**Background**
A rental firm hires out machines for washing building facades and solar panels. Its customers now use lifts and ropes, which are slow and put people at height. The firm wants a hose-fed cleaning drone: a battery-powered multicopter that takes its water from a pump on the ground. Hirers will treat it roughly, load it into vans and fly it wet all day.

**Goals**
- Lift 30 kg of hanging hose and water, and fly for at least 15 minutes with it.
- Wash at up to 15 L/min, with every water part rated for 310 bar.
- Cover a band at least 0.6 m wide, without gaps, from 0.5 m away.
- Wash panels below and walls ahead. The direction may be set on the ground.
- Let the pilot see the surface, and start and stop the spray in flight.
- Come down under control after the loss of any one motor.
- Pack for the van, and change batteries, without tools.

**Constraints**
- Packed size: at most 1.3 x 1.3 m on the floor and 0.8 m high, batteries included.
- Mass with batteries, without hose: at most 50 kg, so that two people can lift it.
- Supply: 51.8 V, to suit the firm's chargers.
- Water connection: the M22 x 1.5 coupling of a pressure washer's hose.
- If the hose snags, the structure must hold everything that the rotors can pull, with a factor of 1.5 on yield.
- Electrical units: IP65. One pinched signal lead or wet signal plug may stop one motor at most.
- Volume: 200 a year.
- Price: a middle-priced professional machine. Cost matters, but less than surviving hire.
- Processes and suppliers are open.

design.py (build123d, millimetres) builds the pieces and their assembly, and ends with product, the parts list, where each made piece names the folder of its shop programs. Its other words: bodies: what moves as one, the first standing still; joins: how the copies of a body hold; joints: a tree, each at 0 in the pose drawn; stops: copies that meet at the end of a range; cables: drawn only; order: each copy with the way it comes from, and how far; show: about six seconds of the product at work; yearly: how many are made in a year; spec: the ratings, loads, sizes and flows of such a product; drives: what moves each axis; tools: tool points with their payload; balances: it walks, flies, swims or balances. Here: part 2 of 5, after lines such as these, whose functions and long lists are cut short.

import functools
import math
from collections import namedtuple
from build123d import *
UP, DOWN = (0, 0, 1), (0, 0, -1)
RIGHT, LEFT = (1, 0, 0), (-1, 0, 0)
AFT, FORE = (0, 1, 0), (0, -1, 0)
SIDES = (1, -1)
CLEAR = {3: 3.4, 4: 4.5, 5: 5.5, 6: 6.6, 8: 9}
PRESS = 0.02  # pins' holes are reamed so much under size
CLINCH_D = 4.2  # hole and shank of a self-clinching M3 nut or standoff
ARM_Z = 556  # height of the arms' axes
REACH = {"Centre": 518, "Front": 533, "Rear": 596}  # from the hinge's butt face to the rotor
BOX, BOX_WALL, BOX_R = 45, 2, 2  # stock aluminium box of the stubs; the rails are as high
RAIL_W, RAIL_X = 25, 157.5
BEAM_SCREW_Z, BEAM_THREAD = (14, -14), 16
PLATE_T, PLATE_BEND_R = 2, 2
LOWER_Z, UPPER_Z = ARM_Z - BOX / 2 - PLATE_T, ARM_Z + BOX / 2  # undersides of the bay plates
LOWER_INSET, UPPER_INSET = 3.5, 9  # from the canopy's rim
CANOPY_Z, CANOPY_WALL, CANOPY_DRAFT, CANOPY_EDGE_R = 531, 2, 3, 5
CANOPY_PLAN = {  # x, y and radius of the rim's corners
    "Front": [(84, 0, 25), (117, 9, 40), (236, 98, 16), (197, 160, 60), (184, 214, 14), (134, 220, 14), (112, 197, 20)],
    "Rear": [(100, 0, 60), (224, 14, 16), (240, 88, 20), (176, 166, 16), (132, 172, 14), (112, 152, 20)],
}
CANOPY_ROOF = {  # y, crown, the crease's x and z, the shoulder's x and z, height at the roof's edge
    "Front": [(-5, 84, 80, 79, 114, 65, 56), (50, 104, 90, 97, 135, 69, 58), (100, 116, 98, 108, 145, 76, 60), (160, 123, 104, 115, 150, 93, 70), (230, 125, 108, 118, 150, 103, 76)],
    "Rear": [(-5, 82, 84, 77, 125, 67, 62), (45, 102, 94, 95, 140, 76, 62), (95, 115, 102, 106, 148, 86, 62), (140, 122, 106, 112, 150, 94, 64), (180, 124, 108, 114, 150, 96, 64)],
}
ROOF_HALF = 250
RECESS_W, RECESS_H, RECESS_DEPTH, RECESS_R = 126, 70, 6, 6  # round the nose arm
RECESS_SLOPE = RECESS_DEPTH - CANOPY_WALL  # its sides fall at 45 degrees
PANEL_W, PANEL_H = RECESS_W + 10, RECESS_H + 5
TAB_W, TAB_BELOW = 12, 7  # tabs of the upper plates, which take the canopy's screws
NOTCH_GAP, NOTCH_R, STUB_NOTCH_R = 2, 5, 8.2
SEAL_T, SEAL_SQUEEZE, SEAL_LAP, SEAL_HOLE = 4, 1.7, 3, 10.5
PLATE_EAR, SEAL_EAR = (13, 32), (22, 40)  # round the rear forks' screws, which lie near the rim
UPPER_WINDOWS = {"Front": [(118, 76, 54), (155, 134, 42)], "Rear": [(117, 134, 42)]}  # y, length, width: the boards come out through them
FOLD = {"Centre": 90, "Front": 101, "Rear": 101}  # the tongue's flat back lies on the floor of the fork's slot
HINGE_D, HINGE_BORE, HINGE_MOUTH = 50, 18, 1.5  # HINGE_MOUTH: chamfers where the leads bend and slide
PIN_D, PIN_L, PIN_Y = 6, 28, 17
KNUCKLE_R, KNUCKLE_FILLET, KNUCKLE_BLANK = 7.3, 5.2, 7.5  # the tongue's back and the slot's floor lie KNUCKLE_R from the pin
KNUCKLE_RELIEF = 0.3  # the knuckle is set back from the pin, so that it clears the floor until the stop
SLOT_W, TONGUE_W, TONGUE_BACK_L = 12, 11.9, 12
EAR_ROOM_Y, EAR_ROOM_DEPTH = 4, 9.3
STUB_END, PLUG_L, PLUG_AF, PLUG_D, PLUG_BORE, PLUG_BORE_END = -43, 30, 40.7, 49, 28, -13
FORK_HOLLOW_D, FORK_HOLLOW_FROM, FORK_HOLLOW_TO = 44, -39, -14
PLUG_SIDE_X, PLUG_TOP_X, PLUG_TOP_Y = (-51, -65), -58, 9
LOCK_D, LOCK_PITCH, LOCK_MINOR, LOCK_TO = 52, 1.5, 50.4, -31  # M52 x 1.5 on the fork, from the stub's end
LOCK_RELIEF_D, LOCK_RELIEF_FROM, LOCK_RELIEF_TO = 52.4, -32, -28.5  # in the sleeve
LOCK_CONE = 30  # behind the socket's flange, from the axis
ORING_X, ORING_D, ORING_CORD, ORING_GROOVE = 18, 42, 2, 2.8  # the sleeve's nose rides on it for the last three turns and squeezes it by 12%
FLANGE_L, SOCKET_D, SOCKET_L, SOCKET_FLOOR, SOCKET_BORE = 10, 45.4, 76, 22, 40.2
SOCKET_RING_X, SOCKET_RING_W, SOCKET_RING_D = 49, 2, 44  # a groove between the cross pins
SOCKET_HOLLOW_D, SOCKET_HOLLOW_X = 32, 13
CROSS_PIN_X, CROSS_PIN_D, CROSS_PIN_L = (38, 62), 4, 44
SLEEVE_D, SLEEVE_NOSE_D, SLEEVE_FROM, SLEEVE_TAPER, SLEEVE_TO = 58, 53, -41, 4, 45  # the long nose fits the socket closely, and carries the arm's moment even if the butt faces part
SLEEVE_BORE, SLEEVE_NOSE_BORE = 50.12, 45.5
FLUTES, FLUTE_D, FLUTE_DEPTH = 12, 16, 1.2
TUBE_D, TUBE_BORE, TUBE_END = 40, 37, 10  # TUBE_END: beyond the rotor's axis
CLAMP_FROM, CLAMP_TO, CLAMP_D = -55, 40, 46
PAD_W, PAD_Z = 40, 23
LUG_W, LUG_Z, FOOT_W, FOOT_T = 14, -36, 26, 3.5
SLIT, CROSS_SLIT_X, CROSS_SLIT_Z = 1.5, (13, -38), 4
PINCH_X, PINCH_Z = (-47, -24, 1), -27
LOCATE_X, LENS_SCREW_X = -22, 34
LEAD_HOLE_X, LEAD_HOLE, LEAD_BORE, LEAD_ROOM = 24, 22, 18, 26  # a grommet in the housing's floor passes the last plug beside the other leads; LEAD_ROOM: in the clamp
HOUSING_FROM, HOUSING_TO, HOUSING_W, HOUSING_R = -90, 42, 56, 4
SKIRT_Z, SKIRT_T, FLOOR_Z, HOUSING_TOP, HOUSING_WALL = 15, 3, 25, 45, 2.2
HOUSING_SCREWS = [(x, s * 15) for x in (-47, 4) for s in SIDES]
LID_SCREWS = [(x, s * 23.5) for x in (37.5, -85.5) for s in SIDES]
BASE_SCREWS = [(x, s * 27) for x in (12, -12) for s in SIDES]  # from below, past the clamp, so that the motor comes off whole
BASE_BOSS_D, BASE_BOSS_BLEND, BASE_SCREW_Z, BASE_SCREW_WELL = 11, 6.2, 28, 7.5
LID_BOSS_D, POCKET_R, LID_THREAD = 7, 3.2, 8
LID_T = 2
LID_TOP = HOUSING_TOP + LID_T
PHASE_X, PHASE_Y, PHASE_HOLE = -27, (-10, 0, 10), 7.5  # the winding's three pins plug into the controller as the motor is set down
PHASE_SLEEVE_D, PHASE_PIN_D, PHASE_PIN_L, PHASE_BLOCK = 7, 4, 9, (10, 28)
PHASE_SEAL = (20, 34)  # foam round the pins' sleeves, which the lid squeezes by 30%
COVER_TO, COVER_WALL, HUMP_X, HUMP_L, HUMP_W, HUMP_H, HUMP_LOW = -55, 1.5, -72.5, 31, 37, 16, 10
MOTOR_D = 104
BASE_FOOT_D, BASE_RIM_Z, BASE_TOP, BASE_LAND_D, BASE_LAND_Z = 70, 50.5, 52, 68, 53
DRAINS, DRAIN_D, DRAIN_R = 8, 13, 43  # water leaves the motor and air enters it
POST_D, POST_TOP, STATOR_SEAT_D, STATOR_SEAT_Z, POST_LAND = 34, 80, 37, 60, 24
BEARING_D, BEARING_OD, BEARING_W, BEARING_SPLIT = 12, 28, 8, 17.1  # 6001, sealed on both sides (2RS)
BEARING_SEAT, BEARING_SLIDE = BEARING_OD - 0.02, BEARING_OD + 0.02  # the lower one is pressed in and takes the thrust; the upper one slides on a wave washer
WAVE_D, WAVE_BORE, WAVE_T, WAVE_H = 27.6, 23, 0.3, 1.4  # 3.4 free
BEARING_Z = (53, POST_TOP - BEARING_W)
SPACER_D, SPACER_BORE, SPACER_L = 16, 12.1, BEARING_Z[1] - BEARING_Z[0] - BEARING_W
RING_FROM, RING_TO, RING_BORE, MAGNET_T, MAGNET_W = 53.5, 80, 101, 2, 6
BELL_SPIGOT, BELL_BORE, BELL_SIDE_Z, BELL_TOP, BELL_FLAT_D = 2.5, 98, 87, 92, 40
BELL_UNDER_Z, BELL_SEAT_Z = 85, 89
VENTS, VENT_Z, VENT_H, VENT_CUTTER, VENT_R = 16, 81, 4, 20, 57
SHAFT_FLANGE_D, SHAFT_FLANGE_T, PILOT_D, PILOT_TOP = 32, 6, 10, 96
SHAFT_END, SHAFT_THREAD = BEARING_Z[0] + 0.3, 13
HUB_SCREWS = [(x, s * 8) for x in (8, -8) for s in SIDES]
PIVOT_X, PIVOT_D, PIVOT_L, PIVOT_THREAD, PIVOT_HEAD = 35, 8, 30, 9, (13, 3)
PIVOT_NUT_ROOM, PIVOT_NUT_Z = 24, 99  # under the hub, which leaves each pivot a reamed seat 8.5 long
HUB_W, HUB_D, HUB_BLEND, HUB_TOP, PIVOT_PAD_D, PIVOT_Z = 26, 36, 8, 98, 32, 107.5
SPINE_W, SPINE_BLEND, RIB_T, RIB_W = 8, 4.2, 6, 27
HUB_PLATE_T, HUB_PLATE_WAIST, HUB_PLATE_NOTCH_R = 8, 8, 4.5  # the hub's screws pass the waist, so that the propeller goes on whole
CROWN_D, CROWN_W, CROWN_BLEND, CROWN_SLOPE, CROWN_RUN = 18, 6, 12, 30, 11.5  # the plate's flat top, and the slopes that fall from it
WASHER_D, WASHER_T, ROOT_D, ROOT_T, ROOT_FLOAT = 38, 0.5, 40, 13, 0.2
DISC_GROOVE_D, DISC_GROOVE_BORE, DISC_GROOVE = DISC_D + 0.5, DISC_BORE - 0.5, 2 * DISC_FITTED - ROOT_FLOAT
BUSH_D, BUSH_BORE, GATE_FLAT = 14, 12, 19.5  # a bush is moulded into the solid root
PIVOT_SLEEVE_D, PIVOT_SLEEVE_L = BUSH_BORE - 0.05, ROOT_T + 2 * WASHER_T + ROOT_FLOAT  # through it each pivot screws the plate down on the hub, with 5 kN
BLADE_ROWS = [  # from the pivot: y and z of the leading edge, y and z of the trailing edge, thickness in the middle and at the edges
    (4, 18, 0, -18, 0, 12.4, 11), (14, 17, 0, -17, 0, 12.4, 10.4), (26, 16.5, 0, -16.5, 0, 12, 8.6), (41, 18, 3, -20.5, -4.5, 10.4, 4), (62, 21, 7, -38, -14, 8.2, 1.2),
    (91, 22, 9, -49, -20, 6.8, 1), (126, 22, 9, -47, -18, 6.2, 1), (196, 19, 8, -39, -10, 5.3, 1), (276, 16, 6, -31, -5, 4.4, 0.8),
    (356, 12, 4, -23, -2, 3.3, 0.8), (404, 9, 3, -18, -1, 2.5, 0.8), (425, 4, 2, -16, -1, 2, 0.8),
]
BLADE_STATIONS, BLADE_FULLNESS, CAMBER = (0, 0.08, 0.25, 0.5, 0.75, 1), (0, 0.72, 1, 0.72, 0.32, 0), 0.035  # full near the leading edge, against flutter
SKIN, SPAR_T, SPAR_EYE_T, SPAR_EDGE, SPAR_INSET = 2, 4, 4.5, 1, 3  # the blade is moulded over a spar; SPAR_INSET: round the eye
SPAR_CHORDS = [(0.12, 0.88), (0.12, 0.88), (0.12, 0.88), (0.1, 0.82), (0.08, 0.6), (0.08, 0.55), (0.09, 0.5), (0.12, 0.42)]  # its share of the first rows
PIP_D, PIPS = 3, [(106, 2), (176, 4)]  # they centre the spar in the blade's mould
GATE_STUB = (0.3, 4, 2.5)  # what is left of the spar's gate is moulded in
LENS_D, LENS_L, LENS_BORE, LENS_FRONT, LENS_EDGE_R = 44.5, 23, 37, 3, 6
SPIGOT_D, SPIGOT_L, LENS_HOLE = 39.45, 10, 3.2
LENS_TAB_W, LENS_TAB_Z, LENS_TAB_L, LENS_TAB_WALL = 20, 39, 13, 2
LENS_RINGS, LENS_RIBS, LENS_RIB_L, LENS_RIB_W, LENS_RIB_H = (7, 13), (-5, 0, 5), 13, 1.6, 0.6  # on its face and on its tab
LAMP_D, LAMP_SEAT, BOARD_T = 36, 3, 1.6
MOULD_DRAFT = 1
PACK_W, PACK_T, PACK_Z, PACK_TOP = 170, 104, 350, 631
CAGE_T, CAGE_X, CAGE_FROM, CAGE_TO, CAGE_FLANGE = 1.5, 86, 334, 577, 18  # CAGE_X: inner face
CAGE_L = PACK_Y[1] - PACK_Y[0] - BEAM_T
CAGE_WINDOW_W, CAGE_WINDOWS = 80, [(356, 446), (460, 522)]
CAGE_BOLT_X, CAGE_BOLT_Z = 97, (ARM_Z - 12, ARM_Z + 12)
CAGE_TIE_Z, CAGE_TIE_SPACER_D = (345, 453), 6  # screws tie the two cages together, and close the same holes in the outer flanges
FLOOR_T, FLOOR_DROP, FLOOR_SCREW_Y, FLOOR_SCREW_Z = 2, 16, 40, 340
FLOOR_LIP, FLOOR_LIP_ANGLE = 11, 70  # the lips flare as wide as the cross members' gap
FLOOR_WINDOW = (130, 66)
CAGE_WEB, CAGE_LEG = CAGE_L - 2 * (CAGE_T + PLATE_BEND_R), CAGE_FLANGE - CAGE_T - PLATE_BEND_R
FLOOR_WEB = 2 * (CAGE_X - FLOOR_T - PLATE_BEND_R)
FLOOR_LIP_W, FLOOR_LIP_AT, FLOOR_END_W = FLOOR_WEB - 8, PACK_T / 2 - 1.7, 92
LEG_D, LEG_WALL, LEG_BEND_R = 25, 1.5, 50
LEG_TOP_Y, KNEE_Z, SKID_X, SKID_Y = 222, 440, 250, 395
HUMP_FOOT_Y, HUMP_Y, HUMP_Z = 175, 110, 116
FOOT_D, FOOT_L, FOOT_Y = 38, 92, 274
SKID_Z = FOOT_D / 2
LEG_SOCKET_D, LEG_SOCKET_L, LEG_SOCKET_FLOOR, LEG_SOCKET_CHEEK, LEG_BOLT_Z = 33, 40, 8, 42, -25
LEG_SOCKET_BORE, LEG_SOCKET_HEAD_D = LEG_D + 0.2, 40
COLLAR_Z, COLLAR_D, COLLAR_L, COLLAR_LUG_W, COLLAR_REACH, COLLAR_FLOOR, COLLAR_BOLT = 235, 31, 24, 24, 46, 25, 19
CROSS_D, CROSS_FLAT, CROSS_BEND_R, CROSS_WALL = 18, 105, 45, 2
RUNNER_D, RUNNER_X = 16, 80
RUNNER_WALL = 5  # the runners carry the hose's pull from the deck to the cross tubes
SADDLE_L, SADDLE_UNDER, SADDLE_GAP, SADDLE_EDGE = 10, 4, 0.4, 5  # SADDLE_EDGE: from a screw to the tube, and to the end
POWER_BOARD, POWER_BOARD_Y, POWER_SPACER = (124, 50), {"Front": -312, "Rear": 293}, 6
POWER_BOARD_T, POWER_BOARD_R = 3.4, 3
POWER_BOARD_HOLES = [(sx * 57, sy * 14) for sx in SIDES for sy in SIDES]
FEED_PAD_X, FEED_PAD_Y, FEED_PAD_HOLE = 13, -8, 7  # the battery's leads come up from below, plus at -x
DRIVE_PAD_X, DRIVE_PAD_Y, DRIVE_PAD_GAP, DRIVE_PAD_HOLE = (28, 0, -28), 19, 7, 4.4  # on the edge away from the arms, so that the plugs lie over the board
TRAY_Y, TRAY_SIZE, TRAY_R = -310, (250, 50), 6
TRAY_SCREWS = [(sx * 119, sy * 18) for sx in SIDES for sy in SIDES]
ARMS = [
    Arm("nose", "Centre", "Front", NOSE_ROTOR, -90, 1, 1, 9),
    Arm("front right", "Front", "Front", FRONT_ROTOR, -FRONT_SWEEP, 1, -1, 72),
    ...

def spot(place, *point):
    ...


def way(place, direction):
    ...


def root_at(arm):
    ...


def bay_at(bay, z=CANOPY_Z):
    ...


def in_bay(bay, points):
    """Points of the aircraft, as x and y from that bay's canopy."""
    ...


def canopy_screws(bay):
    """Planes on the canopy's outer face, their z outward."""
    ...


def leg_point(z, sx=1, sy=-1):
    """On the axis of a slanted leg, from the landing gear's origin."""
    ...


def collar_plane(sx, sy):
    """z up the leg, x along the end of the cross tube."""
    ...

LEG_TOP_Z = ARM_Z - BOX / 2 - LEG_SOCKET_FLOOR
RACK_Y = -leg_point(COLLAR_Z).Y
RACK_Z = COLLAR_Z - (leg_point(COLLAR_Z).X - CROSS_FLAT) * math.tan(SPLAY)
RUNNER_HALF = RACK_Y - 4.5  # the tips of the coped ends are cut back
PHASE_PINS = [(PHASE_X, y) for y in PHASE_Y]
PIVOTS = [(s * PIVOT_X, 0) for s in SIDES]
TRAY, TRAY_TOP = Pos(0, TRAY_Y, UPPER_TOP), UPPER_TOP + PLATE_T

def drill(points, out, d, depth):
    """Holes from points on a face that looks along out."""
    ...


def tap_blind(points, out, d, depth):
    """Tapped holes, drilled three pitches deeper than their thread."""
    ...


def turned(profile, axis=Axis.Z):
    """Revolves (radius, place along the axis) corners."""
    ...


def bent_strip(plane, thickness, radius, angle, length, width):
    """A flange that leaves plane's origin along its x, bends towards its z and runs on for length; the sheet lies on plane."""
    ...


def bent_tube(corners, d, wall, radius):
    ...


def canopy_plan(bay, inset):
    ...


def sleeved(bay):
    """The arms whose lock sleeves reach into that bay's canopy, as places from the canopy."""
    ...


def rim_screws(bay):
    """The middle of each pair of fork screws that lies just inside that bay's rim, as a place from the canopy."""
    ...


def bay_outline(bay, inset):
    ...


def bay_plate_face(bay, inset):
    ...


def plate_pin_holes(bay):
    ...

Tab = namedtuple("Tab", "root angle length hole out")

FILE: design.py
def plate_tabs(bay):
    """Where each tab's bend starts on the upper plate's top face, and its screw hole."""
    tabs, angle, bend_r = [], 90 - CANOPY_DRAFT, PLATE_BEND_R + PLATE_T
    for face in canopy_screws(bay):
        hole = face.origin - face.z_dir * CANOPY_WALL - Vector(0, 0, UPPER_Z - CANOPY_Z)
        out = Vector(face.z_dir.X, face.z_dir.Y, 0).normalized()
        centre = hole - face.z_dir * bend_r
        rise = (PLATE_T - bend_r - centre.Z) / face.y_dir.Z
        root = centre + face.y_dir * rise + Vector(0, 0, bend_r)
        tabs.append(Tab(Plane(origin=root, x_dir=out, z_dir=DOWN), angle, rise + TAB_BELOW, hole, face.z_dir))
    return tabs


def upper_plate_face(bay):
    with BuildSketch() as sketch:
        add(bay_plate_face(bay, UPPER_INSET))
        for tab in plate_tabs(bay):
            with Locations(Plane(origin=(tab.root.origin.X, tab.root.origin.Y, 0), x_dir=tab.root.x_dir, z_dir=UP).location):
                Rectangle(UPPER_INSET, TAB_W, align=(Align.MAX, Align.CENTER))
        for y, length, width in UPPER_WINDOWS[bay]:
            with Locations((0, y)):
                RectangleRounded(length, width, 6, mode=Mode.SUBTRACT)
    return sketch.sketch


def tray_nuts():
    return [(x, y, PLATE_T) for x, y in in_bay("Front", [spot(TRAY, *p) for p in TRAY_SCREWS])]


def upper_plate(bay):
    with BuildPart() as part:
        extrude(upper_plate_face(bay), amount=PLATE_T, dir=UP)
        for tab in plate_tabs(bay):
            bent_strip(tab.root, PLATE_T, PLATE_BEND_R, tab.angle, tab.length, TAB_W)
            drill([tab.hole + tab.out], tab.out, CLINCH_D, PLATE_T + 2)
        drill(*plate_pin_holes(bay))
        if bay == "Front":
            drill(tray_nuts(), UP, CLINCH_D, PLATE_T)
    return part.part


def make_front_upper_plate():
    return upper_plate("Front")


def make_rear_upper_plate():
    return upper_plate("Rear")


def make_controller_tray():
    """Lifts off with the flight controller and its neighbours, and bares the board below"""
    with BuildPart() as part:
        with BuildSketch():
            RectangleRounded(*TRAY_SIZE, TRAY_R)
            with Locations(*TRAY_SCREWS):
                Circle(CLEAR[3] / 2, mode=Mode.SUBTRACT)
        extrude(amount=PLATE_T)
    return part.part


def canopy_seal(bay):
    """A foam ring glued round the upper plate's rim; the canopy's wall squeezes the lip beyond the rim by 29%."""
    inset = CANOPY_WALL + (UPPER_Z + PLATE_T + SEAL_T - CANOPY_Z) * math.tan(math.radians(CANOPY_DRAFT))
    outer = bay_outline(bay, round(inset - SEAL_SQUEEZE, 1))
    with BuildPart() as part:
        with BuildSketch():
            add(outer)
            add(canopy_plan(bay, UPPER_INSET + SEAL_LAP), mode=Mode.SUBTRACT)
            for place in sleeved(bay):
                with Locations(place * Pos(STUB_END - 8, 0)):
                    RectangleRounded(BOX * 2, SLEEVE_D + 20, 6, align=(Align.MIN, Align.CENTER))
            if bay == "Front":
                RectangleRounded(PANEL_W + 3 * SEAL_LAP, 2 * (RECESS_DEPTH + UPPER_INSET + SEAL_LAP), 4)
            for place in rim_screws(bay):
                with Locations(place):
                    RectangleRounded(*SEAL_EAR, 6)
                    with Locations(*[(0, s * PLUG_TOP_Y) for s in SIDES]):
                        Circle(SEAL_HOLE / 2, mode=Mode.SUBTRACT)
            add(outer, mode=Mode.INTERSECT)
        extrude(amount=SEAL_T, dir=UP)
    return part.part


def make_front_seal():
    return canopy_seal("Front")


def make_rear_seal():
    return canopy_seal("Rear")


# ================================================================ canopies
def roof_section(row, inset):
    """A domed crown, a steep flank and a flat shoulder on each side."""
    y, crown, crease_x, crease_z, foot_x, foot_z, edge_z = row
    top = [(crease_x * f, crown - (crown - crease_z) * f * f) for f in (0, 0.4, 0.7, 0.88)]
    flank = [(crease_x + (foot_x - crease_x) * f, crease_z + (foot_z - crease_z) * f) for f in (0.2, 0.5, 0.8)]
    shoulder = [(foot_x + (ROOF_HALF - foot_x) * f, foot_z + (edge_z - foot_z) * f) for f in (0.08, 0.25, 0.6, 1)]
    half = [(x, z - inset * lean) for run, lean in ((top, 1.03), (flank, 1.13), (shoulder, 1.03)) for x, z in run]
    with BuildSketch(Plane.XZ.offset(-y)) as section:
        with BuildLine():
            Spline([*half[::-1], *[(-x, z) for x, z in half[1:]]])
            Polyline(half[-1], (ROOF_HALF, -30), (-ROOF_HALF, -30), (-ROOF_HALF, half[-1][1]))
        make_face()
    return section.sketch


@functools.cache
def canopy_body(bay, inset, below=0):
    """The canopy's outer body, or with inset the room in it, which runs on below the rim."""
    with BuildPart() as part:
        loft([roof_section(row, inset) for row in CANOPY_ROOF[bay]])
        rim = Pos(0, 0, -below) * canopy_plan(bay, inset - below * math.tan(math.radians(CANOPY_DRAFT)))
        extrude(rim, amount=135 + below, taper=CANOPY_DRAFT, dir=UP, mode=Mode.INTERSECT)
        walls = [f for f in part.faces() if abs(f.normal_at().Z) < 0.1]
        fillet([e for f in walls for e in f.edges() if e.bounding_box().min.Z > 30], CANOPY_EDGE_R - inset)
    return part.part


Notch = namedtuple("Notch", "plane width top radius depth")


def canopy_notches(bay):
    """Openings for the arms and rails, each seen from outside along what passes it; the plane's y is up."""
    notches, back = [], bay_at(bay).inverse()
    if bay == "Front":
        notches.append(Notch(Plane.XZ, RECESS_W, RECESS_H, RECESS_R, 8))
    for arm in (a for a in ARMS if a.bay == bay and a.name != "nose"):
        place, high = back * root_at(arm), ARM_Z - CANOPY_Z
        start, depth, half, radius = {
            "Centre": (-12, 16, SLEEVE_D / 2 + NOTCH_GAP, SLEEVE_D / 2 + NOTCH_GAP - 0.5),
            "Rear": (-34, 26, SLEEVE_D / 2 + NOTCH_GAP, SLEEVE_D / 2 + NOTCH_GAP - 0.5),
            "Front": (-112, 76, BOX / 2 + NOTCH_GAP, STUB_NOTCH_R),
        }[arm.kind]
        plane = Plane(origin=spot(place, start, 0, -high), x_dir=way(place, AFT), z_dir=way(place, RIGHT))
        notches.append(Notch(plane, 2 * half, high + half + (arm.kind == "Front"), radius, depth))
    for s in SIDES:
        plane = Plane(origin=(s * RAIL_X, max(y for _, y, _ in CANOPY_PLAN[bay]) + 2, 0), x_dir=LEFT, z_dir=AFT)
        notches.append(Notch(plane, RAIL_W + 2 * NOTCH_GAP, ARM_Z - CANOPY_Z + BOX / 2 + NOTCH_GAP, NOTCH_R, 20))
    return notches


def canopy(bay):
    with BuildPart() as part:
        add(canopy_body(bay, 0))
        add(canopy_body(bay, CANOPY_WALL, 5), mode=Mode.SUBTRACT)
        for notch in canopy_notches(bay):
            with BuildSketch(notch.plane):
                RectangleRounded(notch.width, 2 * notch.top, notch.radius)
            extrude(amount=-notch.depth, mode=Mode.SUBTRACT)
        for face in canopy_screws(bay):
            drill([face.origin + face.z_dir], face.z_dir, CLEAR[3], CANOPY_WALL + 2)
    return part.part


def make_front_canopy():
    return canopy("Front")


def make_rear_canopy():
    return canopy("Rear")


def nose_recess():
    with BuildSketch() as sketch:
        RectangleRounded(RECESS_W, 2 * RECESS_H, RECESS_R + RECESS_SLOPE)
    return sketch.sketch


def make_nose_panel():
    """The recess round the nose arm would be an undercut of the formed canopy, so it is bonded behind a window"""
    opening = SLEEVE_D + 2 * NOTCH_GAP
    with BuildPart() as part:
        with BuildSketch():
            RectangleRounded(PANEL_W, 2 * PANEL_H, RECESS_R)
            SlotCenterToCenter(2 * (ARM_Z - CANOPY_Z), opening, rotation=90, mode=Mode.SUBTRACT)
            Rectangle(PANEL_W, PANEL_H, align=(Align.CENTER, Align.MIN), mode=Mode.INTERSECT)
        extrude(amount=RECESS_DEPTH, dir=DOWN)
        extrude(nose_recess(), amount=RECESS_SLOPE, dir=DOWN, taper=45, mode=Mode.SUBTRACT)
    return part.part


# ================================================================ arm hinges
def beside_knuckle(sense):
    """All that lies beyond the butt face, but for the knuckle round the pin, and beyond the knuckle's flat back; sense: the way it stands out."""
    back_l, (ahead, behind) = TONGUE_BACK_L if sense < 0 else KNUCKLE_R, (Align.MIN, Align.MAX)[::sense]
    with BuildSketch() as sketch:
        with Locations((-sense * back_l, 0)):
            Rectangle(back_l + 2 * KNUCKLE_R, HINGE_D + 10, align=(ahead, Align.CENTER))
        with Locations((0, PIN_Y)):
            Rectangle(HINGE_D, HINGE_D, align=(behind, Align.MAX), mode=Mode.SUBTRACT)
            with Locations((-sense * KNUCKLE_RELIEF, 0)):
                Circle(KNUCKLE_R, mode=Mode.SUBTRACT)
                Rectangle(HINGE_D, KNUCKLE_R, align=(behind, Align.MIN), mode=Mode.SUBTRACT)
        fillet([v for v in sketch.vertices() if abs(v.X) < 0.01 and 0 < v.Y < PIN_Y], KNUCKLE_FILLET)
    return sketch.sketch


def lead_mouth(sense):
    """The way for the leads, from the blank's end to the foot of its chamfer."""
    r = HINGE_BORE / 2
    return [(r + HINGE_MOUTH, sense * KNUCKLE_BLANK), (r + HINGE_MOUTH, 0), (r, -sense * HINGE_MOUTH)]


def fork_outside():
    r, thread_r = HINGE_D / 2, LOCK_D / 2
    return [
        (PLUG_D / 2 - 1, STUB_END - PLUG_L), (PLUG_D / 2, STUB_END - PLUG_L + 1), (PLUG_D / 2, STUB_END), (thread_r, STUB_END),
        (thread_r, LOCK_TO), (r, LOCK_TO + thread_r - r), (r, KNUCKLE_BLANK),
    ]


def slot_floor(kind):
    """On the slot's floor, level with the arm's axis; x points out of it."""
    return Pos(0, PIN_Y) * Rot(0, 0, FOLD[kind] - 90) * Pos(-KNUCKLE_R, -PIN_Y)


def fork(kind):
    end, bore, hollow = STUB_END - PLUG_L, PLUG_BORE / 2, FORK_HOLLOW_D / 2
    with BuildPart() as part:
        turned([
            *fork_outside(), *lead_mouth(1), (HINGE_BORE / 2, PLUG_BORE_END), (bore, PLUG_BORE_END),
            (bore, FORK_HOLLOW_TO), (hollow, FORK_HOLLOW_TO), (hollow, FORK_HOLLOW_FROM), (bore, FORK_HOLLOW_FROM), (bore, end),
        ], Axis.X)
        with BuildSketch(Plane.YZ.offset(STUB_END)):
            Circle(HINGE_D)
            Rectangle(PLUG_AF, PLUG_AF, mode=Mode.SUBTRACT)
        extrude(amount=-PLUG_L, mode=Mode.SUBTRACT)
        with Locations(slot_floor(kind)):
            Box(HINGE_D, HINGE_D, SLOT_W, align=(Align.MIN, Align.MIN, Align.CENTER), mode=Mode.SUBTRACT)
        extrude(beside_knuckle(1), amount=HINGE_D, both=True, mode=Mode.SUBTRACT)
        drill([(0, PIN_Y, HINGE_D / 2)], UP, PIN_D - PRESS, HINGE_D)
        drill([(x, PLUG_AF / 2, 0) for x in PLUG_SIDE_X], AFT, 4, PLUG_AF)
        drill([(PLUG_TOP_X, s * PLUG_TOP_Y, PLUG_AF / 2) for s in SIDES], UP, 5, PLUG_AF)
    return part.part


def make_centre_fork():
    return fork("Centre")


def make_side_fork():
    return fork("Front")


def on_lock_cone(d):
    return d / 2, FLANGE_L + (HINGE_D - d) / 2 / math.tan(math.radians(LOCK_CONE))


def socket_outside():
    r = SOCKET_D / 2
    return [(HINGE_D / 2, -KNUCKLE_BLANK), on_lock_cone(HINGE_D), on_lock_cone(SOCKET_D), (r, SOCKET_L - 0.6), (r - 0.6, SOCKET_L)]


def socket_grooves():
    """Diameter, start and end."""
    return [(d, x - w / 2, x + w / 2) for d, x, w in ((ORING_D, ORING_X, ORING_GROOVE), (SOCKET_RING_D, SOCKET_RING_X, SOCKET_RING_W))]


def socket_inside():
    seat_r, hollow, bore = SOCKET_BORE / 2, SOCKET_HOLLOW_D / 2, HINGE_BORE / 2
    return [
        (seat_r + 0.6, SOCKET_L), (seat_r, SOCKET_L - 0.6), (seat_r, SOCKET_FLOOR), (hollow, SOCKET_FLOOR), (hollow, SOCKET_HOLLOW_X),
        (bore + HINGE_MOUTH, SOCKET_HOLLOW_X), (bore, SOCKET_HOLLOW_X - HINGE_MOUTH),
    ]


def make_hinge_socket():
    with BuildPart() as part:
        turned([*socket_outside(), *socket_inside(), *lead_mouth(-1)[::-1]], Axis.X)
        for d, start, end in socket_grooves():
            with BuildSketch(Plane.YZ.offset(start)):
                Circle(HINGE_D / 2)
                Circle(d / 2, mode=Mode.SUBTRACT)
            extrude(amount=end - start, mode=Mode.SUBTRACT)
        extrude(beside_knuckle(-1), amount=HINGE_D, both=True, mode=Mode.SUBTRACT)
        with BuildSketch(Plane.YZ.offset(EAR_ROOM_DEPTH)):  # room for the fork's ears
            with Locations(*[(EAR_ROOM_Y + HINGE_D / 2, s * (TONGUE_W + HINGE_D) / 2) for s in SIDES]):
                RectangleRounded(HINGE_D, HINGE_D, 3.1)
        extrude(amount=-HINGE_D, mode=Mode.SUBTRACT)
        drill([(0, PIN_Y, HINGE_D / 2)], UP, PIN_D + 0.05, HINGE_D)
        drill([(x, SOCKET_D / 2, 0) for x in CROSS_PIN_X], AFT, CROSS_PIN_D - PRESS, SOCKET_D)
    return part.part

def sleeve_outside():
    r = SLEEVE_D / 2
    return [(r - 0.8, SLEEVE_FROM), (r, SLEEVE_FROM + 0.8), (r, SLEEVE_TAPER), (SLEEVE_NOSE_D / 2, SLEEVE_TO)]


def sleeve_bore():
    """From the thread's relief to the nose."""
    return [(LOCK_MINOR / 2, LOCK_RELIEF_TO), (SLEEVE_BORE / 2, LOCK_RELIEF_TO + 1), on_lock_cone(SLEEVE_BORE), on_lock_cone(SLEEVE_NOSE_BORE), (SLEEVE_NOSE_BORE / 2, SLEEVE_TO)]


def make_lock_sleeve():
    """It screws on the fork, and its cone centres the socket and draws the butt faces together."""
    thread_r, relief = LOCK_D / 2, LOCK_RELIEF_D / 2
    with BuildPart() as part:
        turned([
            *sleeve_outside(), *sleeve_bore()[::-1], (relief, LOCK_RELIEF_TO), (relief, LOCK_RELIEF_FROM),
            (thread_r, LOCK_RELIEF_FROM), (thread_r, SLEEVE_FROM + relief - thread_r), (relief, SLEEVE_FROM),
        ], Axis.X)
        with BuildSketch(Plane.YZ.offset(SLEEVE_FROM)):
            with PolarLocations((SLEEVE_D + FLUTE_D) / 2 - FLUTE_DEPTH, FLUTES):
                Circle(FLUTE_D / 2)
        extrude(amount=SLEEVE_TO - SLEEVE_FROM, mode=Mode.SUBTRACT)
    return part.part


def arm_tube(kind):
    """Rolled carbon tube, bought cut and drilled."""
    with BuildPart() as part:
        with BuildSketch(Plane.YZ.offset(SOCKET_FLOOR)):
            Circle(TUBE_D / 2)
            Circle(TUBE_BORE / 2, mode=Mode.SUBTRACT)
        extrude(amount=REACH[kind] + TUBE_END - SOCKET_FLOOR)
        drill([(x, TUBE_D / 2, 0) for x in CROSS_PIN_X], AFT, CROSS_PIN_D + 0.2, TUBE_D)
        drill([(REACH[kind] + LOCATE_X, TUBE_D / 2, 0)], AFT, CLEAR[3], TUBE_D)
    return part.part


def make_centre_tube():
    return arm_tube("Centre")


def make_front_tube():
    return arm_tube("Front")


def make_rear_tube():
    return arm_tube("Rear")


# ================================================================ drive pods
def clamp_section():
    with BuildSketch() as sketch:
        Circle(CLAMP_D / 2)
        Rectangle(PAD_W, PAD_Z + 0.5, align=(Align.CENTER, Align.MIN))
        Rectangle(LUG_W, -LUG_Z, align=(Align.CENTER, Align.MAX))
        with Locations((0, LUG_Z)):  # foot for an optional nozzle mount
            RectangleRounded(FOOT_W, FOOT_T, 1, align=(Align.CENTER, Align.MIN))
        with Locations((0, PAD_Z)):
            Rectangle(CLAMP_D, 2, align=(Align.CENTER, Align.MIN), mode=Mode.SUBTRACT)
        Circle(TUBE_D / 2, mode=Mode.SUBTRACT)
    return sketch.sketch


def make_motor_clamp():
    """Water that comes down with the leads drains through the slits, beyond the tube's end."""
    with BuildPart() as part:
        extrude(Plane.YZ.offset(CLAMP_FROM) * clamp_section(), amount=CLAMP_TO - CLAMP_FROM)
        Box(4 * CLAMP_TO, SLIT, -LUG_Z, align=(Align.CENTER, Align.CENTER, Align.MAX), mode=Mode.SUBTRACT)
        with Locations(*[(x, 0, CROSS_SLIT_Z) for x in CROSS_SLIT_X]):
            Box(SLIT, 2 * CLAMP_D, 2 * CLAMP_D, align=(Align.CENTER, Align.CENTER, Align.MAX), mode=Mode.SUBTRACT)
        for x, outward in zip(CROSS_SLIT_X, (Align.MIN, Align.MAX)):  # the foot ends at the cross slits
            with Locations((x, 0, LUG_Z)):
                Box(CLAMP_TO, FOOT_W, FOOT_T, align=(outward, Align.CENTER, Align.MIN), mode=Mode.SUBTRACT)
        drill([(x, LUG_W / 2, PINCH_Z) for x in PINCH_X], AFT, CLEAR[4], LUG_W / 2)
        drill([(x, 0, PINCH_Z) for x in PINCH_X], AFT, 4, LUG_W / 2)
        drill([(x, CLAMP_D / 2, 0) for x in (LOCATE_X, LENS_SCREW_X)], AFT, 3, CLAMP_D)
        drill([(*p, PAD_Z) for p in HOUSING_SCREWS], UP, 4, PAD_Z - 8)
        drill([(LEAD_HOLE_X, 0, PAD_Z)], UP, LEAD_ROOM, PAD_Z)
    return part.part


def housing_outline(start=HOUSING_FROM, end=HOUSING_TO):
    with BuildSketch() as sketch:
        with Locations(((start + end) / 2, 0)):
            RectangleRounded(end - start, HOUSING_W, HOUSING_R)
    return sketch.sketch


def housing_plan():
    """With the bosses of the motor's screws."""
    with BuildSketch() as sketch:
        add(housing_outline())
        with Locations(*BASE_SCREWS):
            Circle(BASE_BOSS_D / 2)
        fillet([v for v in sketch.vertices() if min(math.dist((v.X, v.Y), p) for p in BASE_SCREWS) < BASE_BOSS_D and abs(abs(v.Y) - HOUSING_W / 2) < 0.01], BASE_BOSS_BLEND)
    return sketch.sketch


def housing_pocket():
    with BuildSketch() as sketch:
        with Locations(((HOUSING_FROM + HOUSING_TO) / 2, 0)):
            Rectangle(HOUSING_TO - HOUSING_FROM - 2 * HOUSING_WALL, HOUSING_W - 2 * HOUSING_WALL)
        with Locations(*BASE_SCREWS):
            Circle(BASE_BOSS_D / 2, mode=Mode.SUBTRACT)
        with Locations(*LID_SCREWS):
            Circle(LID_BOSS_D / 2, mode=Mode.SUBTRACT)
        fillet(sketch.vertices(), POCKET_R)
    return sketch.sketch


def make_controller_housing():
    with BuildPart() as part:
        extrude(Plane.XY.offset(SKIRT_Z) * housing_plan(), amount=HOUSING_TOP - SKIRT_Z, dir=UP)
        extrude(Plane.XY.offset(FLOOR_Z) * housing_pocket(), amount=HOUSING_TOP, dir=UP, mode=Mode.SUBTRACT)
        with Locations((0, 0, PAD_Z)):
            Box(-4 * HOUSING_FROM, HOUSING_W - 2 * SKIRT_T, PAD_Z, align=(Align.CENTER, Align.CENTER, Align.MAX), mode=Mode.SUBTRACT)
        drill([(*p, FLOOR_Z) for p in HOUSING_SCREWS], UP, CLEAR[4], FLOOR_Z - PAD_Z)
        drill([(LEAD_HOLE_X, 0, FLOOR_Z)], UP, LEAD_HOLE, FLOOR_Z - PAD_Z)
        drill([(*p, SKIRT_Z) for p in BASE_SCREWS], DOWN, BASE_SCREW_WELL, BASE_SCREW_Z - SKIRT_Z)
        drill([(*p, HOUSING_TOP) for p in BASE_SCREWS], UP, CLEAR[4], HOUSING_TOP - BASE_SCREW_Z)
        tap_blind([(*p, HOUSING_TOP) for p in LID_SCREWS], UP, 3, LID_THREAD)
    return part.part


def make_housing_lid():
    """It and the capacitors' cover are bedded on liquid gasket, which isn't drawn"""
    with BuildPart() as part:
        with BuildSketch():
            add(housing_plan())
            with Locations(*BASE_SCREWS):
                Circle(CLEAR[4] / 2, mode=Mode.SUBTRACT)
            with Locations(*LID_SCREWS):
                Circle(CLEAR[3] / 2, mode=Mode.SUBTRACT)
            with Locations(*PHASE_PINS):
                Circle(PHASE_HOLE / 2, mode=Mode.SUBTRACT)
            with Locations((HUMP_X, 0)):  # the controller's capacitors stand through
                RectangleRounded(HUMP_L - 7, HUMP_W - 5, 3, mode=Mode.SUBTRACT)
        extrude(amount=LID_T, dir=UP)
    return part.part


def make_phase_seal():
    """Drawn unsqueezed."""
    with BuildPart() as part:
        with BuildSketch():
            RectangleRounded(*PHASE_SEAL, 4)
            with Locations(*[(0, y) for y in PHASE_Y]):
                Circle(PHASE_SLEEVE_D / 2, mode=Mode.SUBTRACT)
        extrude(amount=SEAL_T)
    return part.part


def cover_hump(inset):
    with BuildPart() as part:
        with BuildSketch():
            with Locations((HUMP_X, 0)):
                RectangleRounded(HUMP_L - 2 * inset, HUMP_W - 2 * inset, 3.5 - inset)
        extrude(amount=HUMP_H - inset, taper=2)
        slope = Plane(origin=(HUMP_X + HUMP_L / 2, 0, HUMP_LOW - inset * 1.07), z_dir=(HUMP_H - HUMP_LOW, 0, HUMP_L / 2))
        split(bisect_by=slope, keep=Keep.BOTTOM)
        fillet([e for e in part.edges() if e.bounding_box().min.Z > 1], 2.2 - inset)
    return part.part


def make_capacitor_cover():
    with BuildPart() as part:
        extrude(housing_outline(end=COVER_TO), amount=COVER_WALL)
        add(cover_hump(0))
        add(cover_hump(COVER_WALL), mode=Mode.SUBTRACT)
        drill([(*p, COVER_WALL) for p in LID_SCREWS[2:]], UP, CLEAR[3], COVER_WALL)
    return part.part


def base_outside():
    return [
        (BASE_FOOT_D / 2, LID_TOP), (MOTOR_D / 2, BASE_RIM_Z), (MOTOR_D / 2, BASE_TOP), (BASE_LAND_D / 2 + 1, BASE_TOP), (BASE_LAND_D / 2, BASE_LAND_Z),
        (STATOR_SEAT_D / 2, BASE_LAND_Z), (STATOR_SEAT_D / 2, STATOR_SEAT_Z), (POST_D / 2, STATOR_SEAT_Z), (POST_D / 2, POST_TOP - 0.5), (POST_D / 2 - 0.5, POST_TOP),
    ]


def upper_bearing_seat():
    r, floor = BEARING_SLIDE / 2, BEARING_Z[1] - WAVE_H
    return [(r + 0.5, POST_TOP), (r, POST_TOP - 0.5), (r, floor), (POST_LAND / 2, floor)]


def base_drains():
    return [(*tuple(place.position)[:2], BASE_TOP) for place in PolarLocations(DRAIN_R, DRAINS, 180 / DRAINS).local_locations], UP, DRAIN_D, BASE_TOP - LID_TOP


def make_motor_base():
    seat_r, low = BEARING_SEAT / 2, BEARING_Z[0] + BEARING_W
    with BuildPart() as part:
        turned([*base_outside(), *upper_bearing_seat(), (POST_LAND / 2, low), (seat_r, low), (seat_r, LID_TOP + 0.5), (seat_r + 0.5, LID_TOP)])
        drill([(*p, BASE_LAND_Z) for p in BASE_SCREWS], UP, 4, BASE_LAND_Z - LID_TOP)
        drill([(*p, BASE_LAND_Z) for p in PHASE_PINS], UP, PHASE_HOLE, BASE_LAND_Z - LID_TOP)
        drill(*base_drains())
    return part.part


def make_bearing_spacer():
    with BuildPart() as part:
        turned([(SPACER_BORE / 2, 0), (SPACER_D / 2, 0), (SPACER_D / 2, SPACER_L), (SPACER_BORE / 2, SPACER_L)])
    return part.part


def shaft_outside():
    under, r = BELL_SEAT_Z - SHAFT_FLANGE_T, BEARING_D / 2
    return [
        (r - 0.5, SHAFT_END), (r, SHAFT_END + 0.5), (r, POST_TOP), (SPACER_D / 2, POST_TOP), (SPACER_D / 2, under), (SHAFT_FLANGE_D / 2, under),
        (SHAFT_FLANGE_D / 2, BELL_SEAT_Z), (PILOT_D / 2 - 0.02, BELL_SEAT_Z), (PILOT_D / 2 - 0.02, PILOT_TOP - 0.5), (PILOT_D / 2 - 0.52, PILOT_TOP),
    ]


def make_rotor_shaft():
    with BuildPart() as part:
        turned([(0, SHAFT_END), *shaft_outside(), (0, PILOT_TOP)])
        tap_blind([(0, 0, SHAFT_END)], DOWN, 5, SHAFT_THREAD)
        drill([(*p, BELL_SEAT_Z) for p in HUB_SCREWS], UP, 4, SHAFT_FLANGE_T)
    return part.part


def bell_outside():
    spigot = RING_BORE / 2 - 0.03
    return [(spigot, RING_TO - BELL_SPIGOT), (spigot, RING_TO), (MOTOR_D / 2, RING_TO), (MOTOR_D / 2, BELL_SIDE_Z - 1), (MOTOR_D / 2 - 1.5, BELL_SIDE_Z + 0.3), (BELL_FLAT_D / 2, BELL_TOP)]


def bell_inside():
    return [(PILOT_D / 2, BELL_SEAT_Z), (BELL_FLAT_D / 2, BELL_SEAT_Z), (BELL_BORE / 2, BELL_UNDER_Z), (BELL_BORE / 2, RING_TO - BELL_SPIGOT)]


def make_motor_bell():
    with BuildPart() as part:
        turned([*bell_outside(), (PILOT_D / 2, BELL_TOP), *bell_inside()])
        with BuildSketch(Plane.XY.offset(VENT_Z)):
            with PolarLocations(VENT_R, VENTS):
                Circle(VENT_CUTTER / 2)
        extrude(amount=VENT_H, mode=Mode.SUBTRACT)
        drill([(*p, BELL_TOP) for p in HUB_SCREWS], UP, CLEAR[4], BELL_TOP - BELL_SEAT_Z)
    return part.part


def hub_outline():
    with BuildSketch() as sketch:
        Rectangle(2 * PIVOT_X, HUB_W)
        Circle(HUB_D / 2)
        with Locations(*PIVOTS):
            Circle(PIVOT_PAD_D / 2)
        fillet([v for v in sketch.vertices() if abs(abs(v.Y) - HUB_W / 2) < 0.01], HUB_BLEND)
    return sketch.sketch


def hub_rib():
    with BuildSketch() as sketch:
        SlotOverall(RIB_W, RIB_T, rotation=90)
    return sketch.sketch


def dog_bone(end_d, waist, blend):
    """A disc at each pivot, and a bar between them."""
    with BuildSketch() as sketch:
        Rectangle(2 * PIVOT_X, waist)
        with Locations(*PIVOTS):
            Circle(end_d / 2)
        fillet([v for v in sketch.vertices() if abs(abs(v.Y) - waist / 2) < 0.01], blend)
    return sketch.sketch


def hub_spine():
    """The pivots' pads, the spine that ties them, and the rib's foot."""
    with BuildSketch() as sketch:
        add([dog_bone(PIVOT_PAD_D, SPINE_W, SPINE_BLEND), hub_rib()])
        fillet([v for v in sketch.vertices() if abs(abs(v.Y) - SPINE_W / 2) < 0.01 and abs(v.X) < RIB_T], SPINE_BLEND)
    return sketch.sketch


def make_propeller_hub():
    """The plate lies on its rib and on the pivots' sleeves."""
    with BuildPart() as part:
        extrude(Plane.XY.offset(BELL_TOP) * hub_outline(), amount=HUB_TOP - BELL_TOP, dir=UP)
        extrude(Plane.XY.offset(HUB_TOP) * hub_spine(), amount=PIVOT_Z - HUB_TOP, dir=UP)
        extrude(Plane.XY.offset(PIVOT_Z) * hub_rib(), amount=PIVOT_SLEEVE_L)
        with BuildSketch(Plane.XY.offset(PIVOT_Z)):
            with Locations(*PIVOTS):
                Circle(DISC_GROOVE_D / 2)
                Circle(DISC_GROOVE_BORE / 2, mode=Mode.SUBTRACT)
        extrude(amount=DISC_GROOVE, dir=DOWN, mode=Mode.SUBTRACT)
        drill([(*p, HUB_TOP) for p in HUB_SCREWS], UP, CLEAR[4], HUB_TOP - BELL_TOP)
        drill([(*p, PIVOT_Z) for p in PIVOTS], UP, PIVOT_D, PIVOT_Z - BELL_TOP)
        drill([(*p, BELL_TOP) for p in PIVOTS], DOWN, PIVOT_NUT_ROOM, PIVOT_NUT_Z - BELL_TOP)
        drill([(0, 0, BELL_TOP)], DOWN, PILOT_D, PILOT_TOP + 0.5 - BELL_TOP)
    return part.part


def hub_plate_outline():
    return dog_bone(ROOT_D, HUB_PLATE_WAIST, HUB_PLATE_NOTCH_R)


def hub_plate_crown(run=0):
    """The flat top, or its slopes so far out from it."""
    return dog_bone(CROWN_D + 2 * run, CROWN_W + 2 * run, CROWN_BLEND - run)


def make_hub_plate():
    fall = CROWN_RUN * math.tan(math.radians(CROWN_SLOPE))
    with BuildPart() as part:
        extrude(hub_plate_crown(CROWN_RUN), amount=HUB_PLATE_T - fall, dir=UP)
        extrude(part.faces().sort_by(Axis.Z)[-1], amount=fall, taper=90 - CROWN_SLOPE)
        extrude(hub_plate_outline(), amount=HUB_PLATE_T, dir=UP, mode=Mode.INTERSECT)
        drill([(*p, HUB_PLATE_T) for p in PIVOTS], UP, PIVOT_D, HUB_PLATE_T)
    return part.part


def make_pivot_sleeve():
    """The blade's bush turns on it"""
    r, bore = PIVOT_SLEEVE_D / 2, PIVOT_D / 2
    with BuildPart() as part:
        turned([(bore, 0), (r, 0), (r, PIVOT_SLEEVE_L - 0.3), (r - 0.3, PIVOT_SLEEVE_L), (bore, PIVOT_SLEEVE_L)])
    return part.part


def blade_section(row, hand, chord=(0, 1), thickness=None):
    """The aerofoil of a row, or a thinner one on a part of its camber line."""
    x, lead_y, lead_z, trail_y, trail_z, *own = row
    middle, edge = thickness or own
    arch = CAMBER * (lead_y - trail_y) * (own[1] < 3)
    point = lambda f, full, side: (hand * (lead_y + (trail_y - lead_y) * f), lead_z + (trail_z - lead_z) * f + 4 * arch * f * (1 - f) + side * (edge + (middle - edge) * full) / 2)
    upper, lower = ([point(chord[0] + (chord[1] - chord[0]) * f, full, side) for f, full in zip(BLADE_STATIONS, BLADE_FULLNESS)] for side in SIDES)
    with BuildSketch(Plane.YZ.offset(x)) as section:
        with BuildLine():
            Spline(upper)
            Line(upper[-1], lower[-1])
            Spline(lower[::-1])
            Line(lower[0], upper[0])
        make_face()
    return section.sketch


def spar_section(row, chord, hand):
    return blade_section(row, hand, chord, (min(SPAR_T, row[-2] - 2 * SKIN), SPAR_EDGE))


def eye_outline(inset=0):
    with BuildSketch() as sketch:
        Circle(ROOT_D / 2 - inset)
        with Locations((inset - GATE_FLAT, 0)):
            Rectangle(ROOT_D, ROOT_D, align=(Align.MAX, Align.CENTER), mode=Mode.SUBTRACT)
    return sketch.sketch


@functools.cache
def blade_outside(hand):
    """36 x 19 inch folding blade, solid and paired by weight; hand 1 turns anticlockwise. At full power, 3750 rpm, it pulls 3.3 kN: 39 MPa in the eye, and 54 with the flap moment."""
    with BuildPart() as part:
        for s in SIDES:
            extrude(eye_outline(), amount=ROOT_T / 2, taper=MOULD_DRAFT, dir=(0, 0, s))
        loft([blade_section(row, hand) for row in BLADE_ROWS])
        drill([(0, 0, ROOT_T / 2)], UP, BUSH_D, ROOT_T)
    return part.part


@functools.cache
def spar_room(hand):
    """The spar, with its pips running out through the blade's faces."""
    with BuildPart() as part:
        for s in SIDES:
            extrude(eye_outline(SPAR_INSET), amount=SPAR_EYE_T / 2, taper=MOULD_DRAFT, dir=(0, 0, s))
        loft([spar_section(row, chord, hand) for row, chord in zip(BLADE_ROWS, SPAR_CHORDS)], ruled=True)
        with Locations(*[(x, hand * y) for x, y in PIPS]):
            Cylinder(PIP_D / 2, 2 * ROOT_D)
    return part.part


def spar(hand):
    """The first shot, round the bush. The root is too thick for one shot, so the same nylon is moulded over it while it is hot, and fuses with it"""
    with BuildPart() as part:
        add(spar_room(hand))
        add(blade_outside(hand), mode=Mode.INTERSECT)
    return part.part


def blade(hand):
    """The second shot."""
    with BuildPart() as part:
        add(blade_outside(hand))
        add(spar_room(hand), mode=Mode.SUBTRACT)
        with Locations((SPAR_INSET - GATE_FLAT, 0)):
            Box(*GATE_STUB, mode=Mode.SUBTRACT)
    return part.part


def make_anticlockwise_spar():
    return spar(1)


def make_clockwise_spar():
    return spar(-1)


def make_anticlockwise_blade():
    return blade(1)


def make_clockwise_blade():
    return blade(-1)


def lens_room():
    """What the core forms: the bore with its board seat, and the hollow of the tab."""
    with BuildPart() as part:
        with BuildSketch(Plane.XY.offset(-SPIGOT_L)):
            Circle(LENS_BORE / 2)
        extrude(amount=SPIGOT_L + LAMP_SEAT, taper=MOULD_DRAFT)
        with BuildSketch(Plane.XY.offset(LAMP_SEAT)):
            Circle(LAMP_D / 2 + 0.2)
            with PolarLocations(LAMP_D / 2, 3):
                Circle(1.5, mode=Mode.SUBTRACT)
        extrude(amount=LENS_L - LENS_FRONT - LAMP_SEAT, taper=MOULD_DRAFT)
        with BuildSketch():
            with Locations((LENS_TAB_Z - LENS_TAB_WALL, 0)):
                RectangleRounded(LENS_TAB_Z - LENS_TAB_WALL - LENS_D / 2 + 1.5, LENS_TAB_W - 2 * LENS_TAB_WALL, 2, align=(Align.MAX, Align.CENTER))
        extrude(amount=LENS_TAB_L - LENS_TAB_WALL, taper=MOULD_DRAFT)
        fillet(part.edges().filter_by_position(Axis.Z, LENS_TAB_L - LENS_TAB_WALL - 0.01, LENS_TAB_L - LENS_TAB_WALL + 0.01).filter_by(lambda e: e.bounding_box().size.Z < 0.01), 0.8)
        fillet(part.edges().group_by(Axis.Z)[-1], 0.8)
    return part.part


def lens_moulding():
    """z outward along the arm, x down."""
    with BuildPart() as part:
        with BuildSketch():
            Circle(LENS_D / 2)
        extrude(amount=LENS_L, taper=MOULD_DRAFT)
        fillet(part.edges().group_by(Axis.Z)[-1], LENS_EDGE_R)
        with BuildSketch():
            with Locations((LENS_TAB_Z, 0)):
                RectangleRounded(LENS_TAB_Z - 10, LENS_TAB_W, 4, align=(Align.MAX, Align.CENTER))
        extrude(amount=LENS_TAB_L, taper=MOULD_DRAFT)
        with BuildSketch():
            Circle(SPIGOT_D / 2)
        extrude(amount=-SPIGOT_L, taper=MOULD_DRAFT)
        with BuildSketch(Plane.XY.offset(LENS_L)):
            for r in LENS_RINGS[::-1]:
                Circle(r + LENS_RIB_W / 2)
                Circle(r - LENS_RIB_W / 2, mode=Mode.SUBTRACT)
        extrude(amount=LENS_RIB_H, dir=UP)
        with BuildSketch(Plane.XY.offset(LENS_TAB_L)):
            with Locations(*[(LENS_TAB_Z - 2 - LENS_RIB_L / 2, y) for y in LENS_RIBS]):
                SlotOverall(LENS_RIB_L, LENS_RIB_W)
        extrude(amount=LENS_RIB_H)
        add(lens_room(), mode=Mode.SUBTRACT)
    return part.part


def make_lamp_lens():
    with BuildPart() as part:
        add(lens_moulding())
        drill([(0, SPIGOT_D / 2, LENS_SCREW_X - CLAMP_TO)], AFT, LENS_HOLE, SPIGOT_D)
    return part.part


def make_lamp_board():
    """Its back is coated once its lead is soldered in"""
    with BuildPart() as part:
        Cylinder(LAMP_D / 2, BOARD_T, align=(Align.CENTER, Align.CENTER, Align.MIN))
    return part.part


def make_distribution_board():
    """Its leads are soldered in on the bench, and it is then dipped whole, so that no pad stays bare"""
    with BuildPart() as part:
        with BuildSketch():
            RectangleRounded(*POWER_BOARD, POWER_BOARD_R)
            with Locations(*POWER_BOARD_HOLES):
                Circle(3.2 / 2, mode=Mode.SUBTRACT)
            with Locations(*[(s * FEED_PAD_X, FEED_PAD_Y) for s in SIDES]):
                Circle(FEED_PAD_HOLE / 2, mode=Mode.SUBTRACT)
            with Locations(*[(x + s * DRIVE_PAD_GAP, DRIVE_PAD_Y) for x in DRIVE_PAD_X for s in SIDES]):
                Circle(DRIVE_PAD_HOLE / 2, mode=Mode.SUBTRACT)
        extrude(amount=POWER_BOARD_T)
    return part.part


# ================================================================ battery cages
def cage_side_face():
    """x along the aircraft, y up from the cage's lower edge."""
    with BuildSketch() as sketch:
        Rectangle(CAGE_WEB, CAGE_TO - CAGE_FROM, align=(Align.CENTER, Align.MIN))
        for low, high in CAGE_WINDOWS:
            with Locations((0, (low + high) / 2 - CAGE_FROM)):
                RectangleRounded(CAGE_WINDOW_W, high - low, 3, mode=Mode.SUBTRACT)
        with Locations(*[(s * FLOOR_SCREW_Y, FLOOR_SCREW_Z - CAGE_FROM) for s in SIDES]):
            Circle(CLEAR[3] / 2, mode=Mode.SUBTRACT)
        with Locations((0, ARM_Z - CAGE_FROM)):
            Circle(CLEAR[5] / 2, mode=Mode.SUBTRACT)
    return sketch.sketch


def make_cage_side():
    high = CAGE_TO - CAGE_FROM
    with BuildPart() as part:
        extrude(cage_side_face(), amount=CAGE_T)
        for s in SIDES:
            bent_strip(Plane(origin=(s * CAGE_WEB / 2, high / 2, 0), x_dir=(s, 0, 0), z_dir=UP), CAGE_T, PLATE_BEND_R, 90, CAGE_LEG, high)
            drill([(s * CAGE_L / 2, z - CAGE_FROM, CAGE_BOLT_X - CAGE_X) for z in CAGE_BOLT_Z], (s, 0, 0), CLEAR[4], CAGE_T)
            drill([(s * CAGE_L / 2, z - CAGE_FROM, CAGE_BOLT_X - CAGE_X) for z in CAGE_TIE_Z], (s, 0, 0), CLEAR[3], CAGE_T)
    return part.part


def cage_floor_face():
    with BuildSketch() as sketch:
        Rectangle(FLOOR_WEB, FLOOR_END_W)
        Rectangle(FLOOR_LIP_W, 2 * FLOOR_LIP_AT)
        RectangleRounded(*FLOOR_WINDOW, 8, mode=Mode.SUBTRACT)
    return sketch.sketch


def make_cage_floor():
    """Flared lips that centre the pack, and ends turned down to the cage's sides; its top is z = FLOOR_T."""
    with BuildPart() as part:
        extrude(cage_floor_face(), amount=FLOOR_T)
        for s in SIDES:
            bent_strip(Plane(origin=(0, s * FLOOR_LIP_AT, 0), x_dir=(0, s, 0), z_dir=UP), FLOOR_T, PLATE_BEND_R, FLOOR_LIP_ANGLE, FLOOR_LIP, FLOOR_LIP_W)
            bent_strip(Plane(origin=(s * FLOOR_WEB / 2, 0, FLOOR_T), x_dir=(s, 0, 0), z_dir=DOWN), FLOOR_T, PLATE_BEND_R, 90, FLOOR_DROP - FLOOR_T - PLATE_BEND_R, FLOOR_END_W)
            drill([(s * CAGE_X, y * FLOOR_SCREW_Y, FLOOR_SCREW_Z - PACK_Z + FLOOR_T) for y in SIDES], (s, 0, 0), CLEAR[3], FLOOR_T)
    return part.part


# ================================================================ landing gear and rack
def loop_corners():
    hump_x = leg_point(HUMP_Z).X
    half = [(RAIL_X, LEG_TOP_Y, LEG_TOP_Z), (RAIL_X, LEG_TOP_Y, KNEE_Z), (SKID_X, SKID_Y, SKID_Z), (SKID_X, HUMP_FOOT_Y, SKID_Z), (hump_x, HUMP_Y, HUMP_Z)]
    return [*[Vector(x, -y, z) for x, y, z in half], *[Vector(p) for p in reversed(half)]]


def loop_bolts():
    return [(RAIL_X + LEG_D / 2, s * LEG_TOP_Y, ARM_Z - BOX / 2 + LEG_BOLT_Z) for s in SIDES]


def make_landing_loop():
    with BuildPart() as part:
        bent_tube(loop_corners(), LEG_D, LEG_WALL, LEG_BEND_R)
        drill(loop_bolts(), RIGHT, CLEAR[4], LEG_D)
    return part.part


def make_foot_sleeve():
    with BuildPart() as part:
        turned([(LEG_D / 2, -FOOT_L / 2), (FOOT_D / 2, -FOOT_L / 2), (FOOT_D / 2, FOOT_L / 2), (LEG_D / 2, FOOT_L / 2)])
    return part.part


def leg_socket_outside():
    r, head = LEG_SOCKET_D / 2, LEG_SOCKET_HEAD_D / 2
    return [(r - 1, -LEG_SOCKET_L), (r, 1 - LEG_SOCKET_L), (r, r - head - LEG_SOCKET_FLOOR), (head, -LEG_SOCKET_FLOOR)]


def make_leg_socket():
    """Origin on the rail's underside; the cheek stands up beside the rail, at +x."""
    head, bore = LEG_SOCKET_HEAD_D / 2, LEG_SOCKET_BORE / 2
    with BuildPart() as part:
        turned([(0, -LEG_SOCKET_FLOOR), (bore, -LEG_SOCKET_FLOOR), (bore, 0.6 - LEG_SOCKET_L), (bore + 0.6, -LEG_SOCKET_L), *leg_socket_outside(), (head, LEG_SOCKET_CHEEK), (0, LEG_SOCKET_CHEEK)])
        with Locations((RAIL_W / 2, 0, 0)):
            Box(LEG_SOCKET_HEAD_D, 2 * LEG_SOCKET_HEAD_D, BOX, align=(Align.MAX, Align.CENTER, Align.MIN), mode=Mode.SUBTRACT)
        drill([(head, 0, z) for z in (LEG_BOLT_Z, *[BOX / 2 + z for z in BEAM_SCREW_Z])], RIGHT, CLEAR[4], LEG_SOCKET_HEAD_D)
    return part.part


def rack_clamp_section():
    with BuildSketch() as sketch:
        Circle(COLLAR_D / 2)
        RectangleRounded(COLLAR_REACH, COLLAR_LUG_W, 2, align=(Align.MIN, Align.CENTER))
        Circle(LEG_D / 2, mode=Mode.SUBTRACT)
        with Locations((0, SLIT / 2)):
            Rectangle(3 * COLLAR_REACH, COLLAR_D, align=(Align.CENTER, Align.MAX), mode=Mode.SUBTRACT)
    return sketch.sketch

def make_rack_clamp():
    """Half a tee: one bolt, between the leg and the cross tube's end, draws two of them shut on both."""
    with BuildPart() as part:
        extrude(rack_clamp_section(), amount=COLLAR_L / 2, both=True)
        drill([(COLLAR_REACH, 0, 0)], RIGHT, CROSS_D, COLLAR_REACH - COLLAR_FLOOR)
        drill([(COLLAR_BOLT, COLLAR_LUG_W / 2, 0)], AFT, CLEAR[5], COLLAR_LUG_W)
    return part.part


def cross_tube_corners():
    """From the middle of the tube."""
    left, right = (collar_plane(s, -1).from_local_coords((COLLAR_FLOOR + 1, 0, 0)) - Vector(0, -RACK_Y, RACK_Z) for s in (-1, 1))
    return [left, Vector(-CROSS_FLAT, 0, 0), Vector(CROSS_FLAT, 0, 0), right]


def runner_vents():
    return [(s * RUNNER_X, CROSS_D / 2, 0) for s in SIDES], AFT, 5, CROSS_D / 2


def make_cross_tube():
    with BuildPart() as part:
        bent_tube(cross_tube_corners(), CROSS_D, CROSS_WALL, CROSS_BEND_R)
        drill(*runner_vents())
    return part.part


def make_rack_runner():
    with BuildPart() as part:
        turned([(RUNNER_D / 2 - RUNNER_WALL, -RUNNER_HALF), (RUNNER_D / 2, -RUNNER_HALF), (RUNNER_D / 2, RUNNER_HALF), (RUNNER_D / 2 - RUNNER_WALL, RUNNER_HALF)], Axis.X)
        drill([(s * RACK_Y, 0, RUNNER_D) for s in SIDES], UP, CROSS_D, 2 * RUNNER_D)
    return part.part


def saddle_section(d):
    with BuildSketch() as sketch:
        with Locations((0, d / 2 - SADDLE_GAP)):
            RectangleRounded(d + 4 * SADDLE_EDGE, d + SADDLE_UNDER - SADDLE_GAP, 1, align=(Align.CENTER, Align.MAX))
        Circle(d / 2, mode=Mode.SUBTRACT)
        Rectangle(d, d, align=(Align.CENTER, Align.MIN), mode=Mode.SUBTRACT)
    return sketch.sketch


def saddle_taps(d):
    return [(s * (d / 2 + SADDLE_EDGE), d / 2 - SADDLE_GAP, 0) for s in SIDES], AFT, 4, d + SADDLE_UNDER - SADDLE_GAP


def saddle(d):
    """Draws a plate down on a tube."""
    with BuildPart() as part:
        extrude(saddle_section(d), amount=SADDLE_L / 2, both=True)
        drill(*saddle_taps(d))
    return part.part


def make_deck_saddle():
    return saddle(RUNNER_D)


def make_bracket_saddle():
    return saddle(CROSS_D)
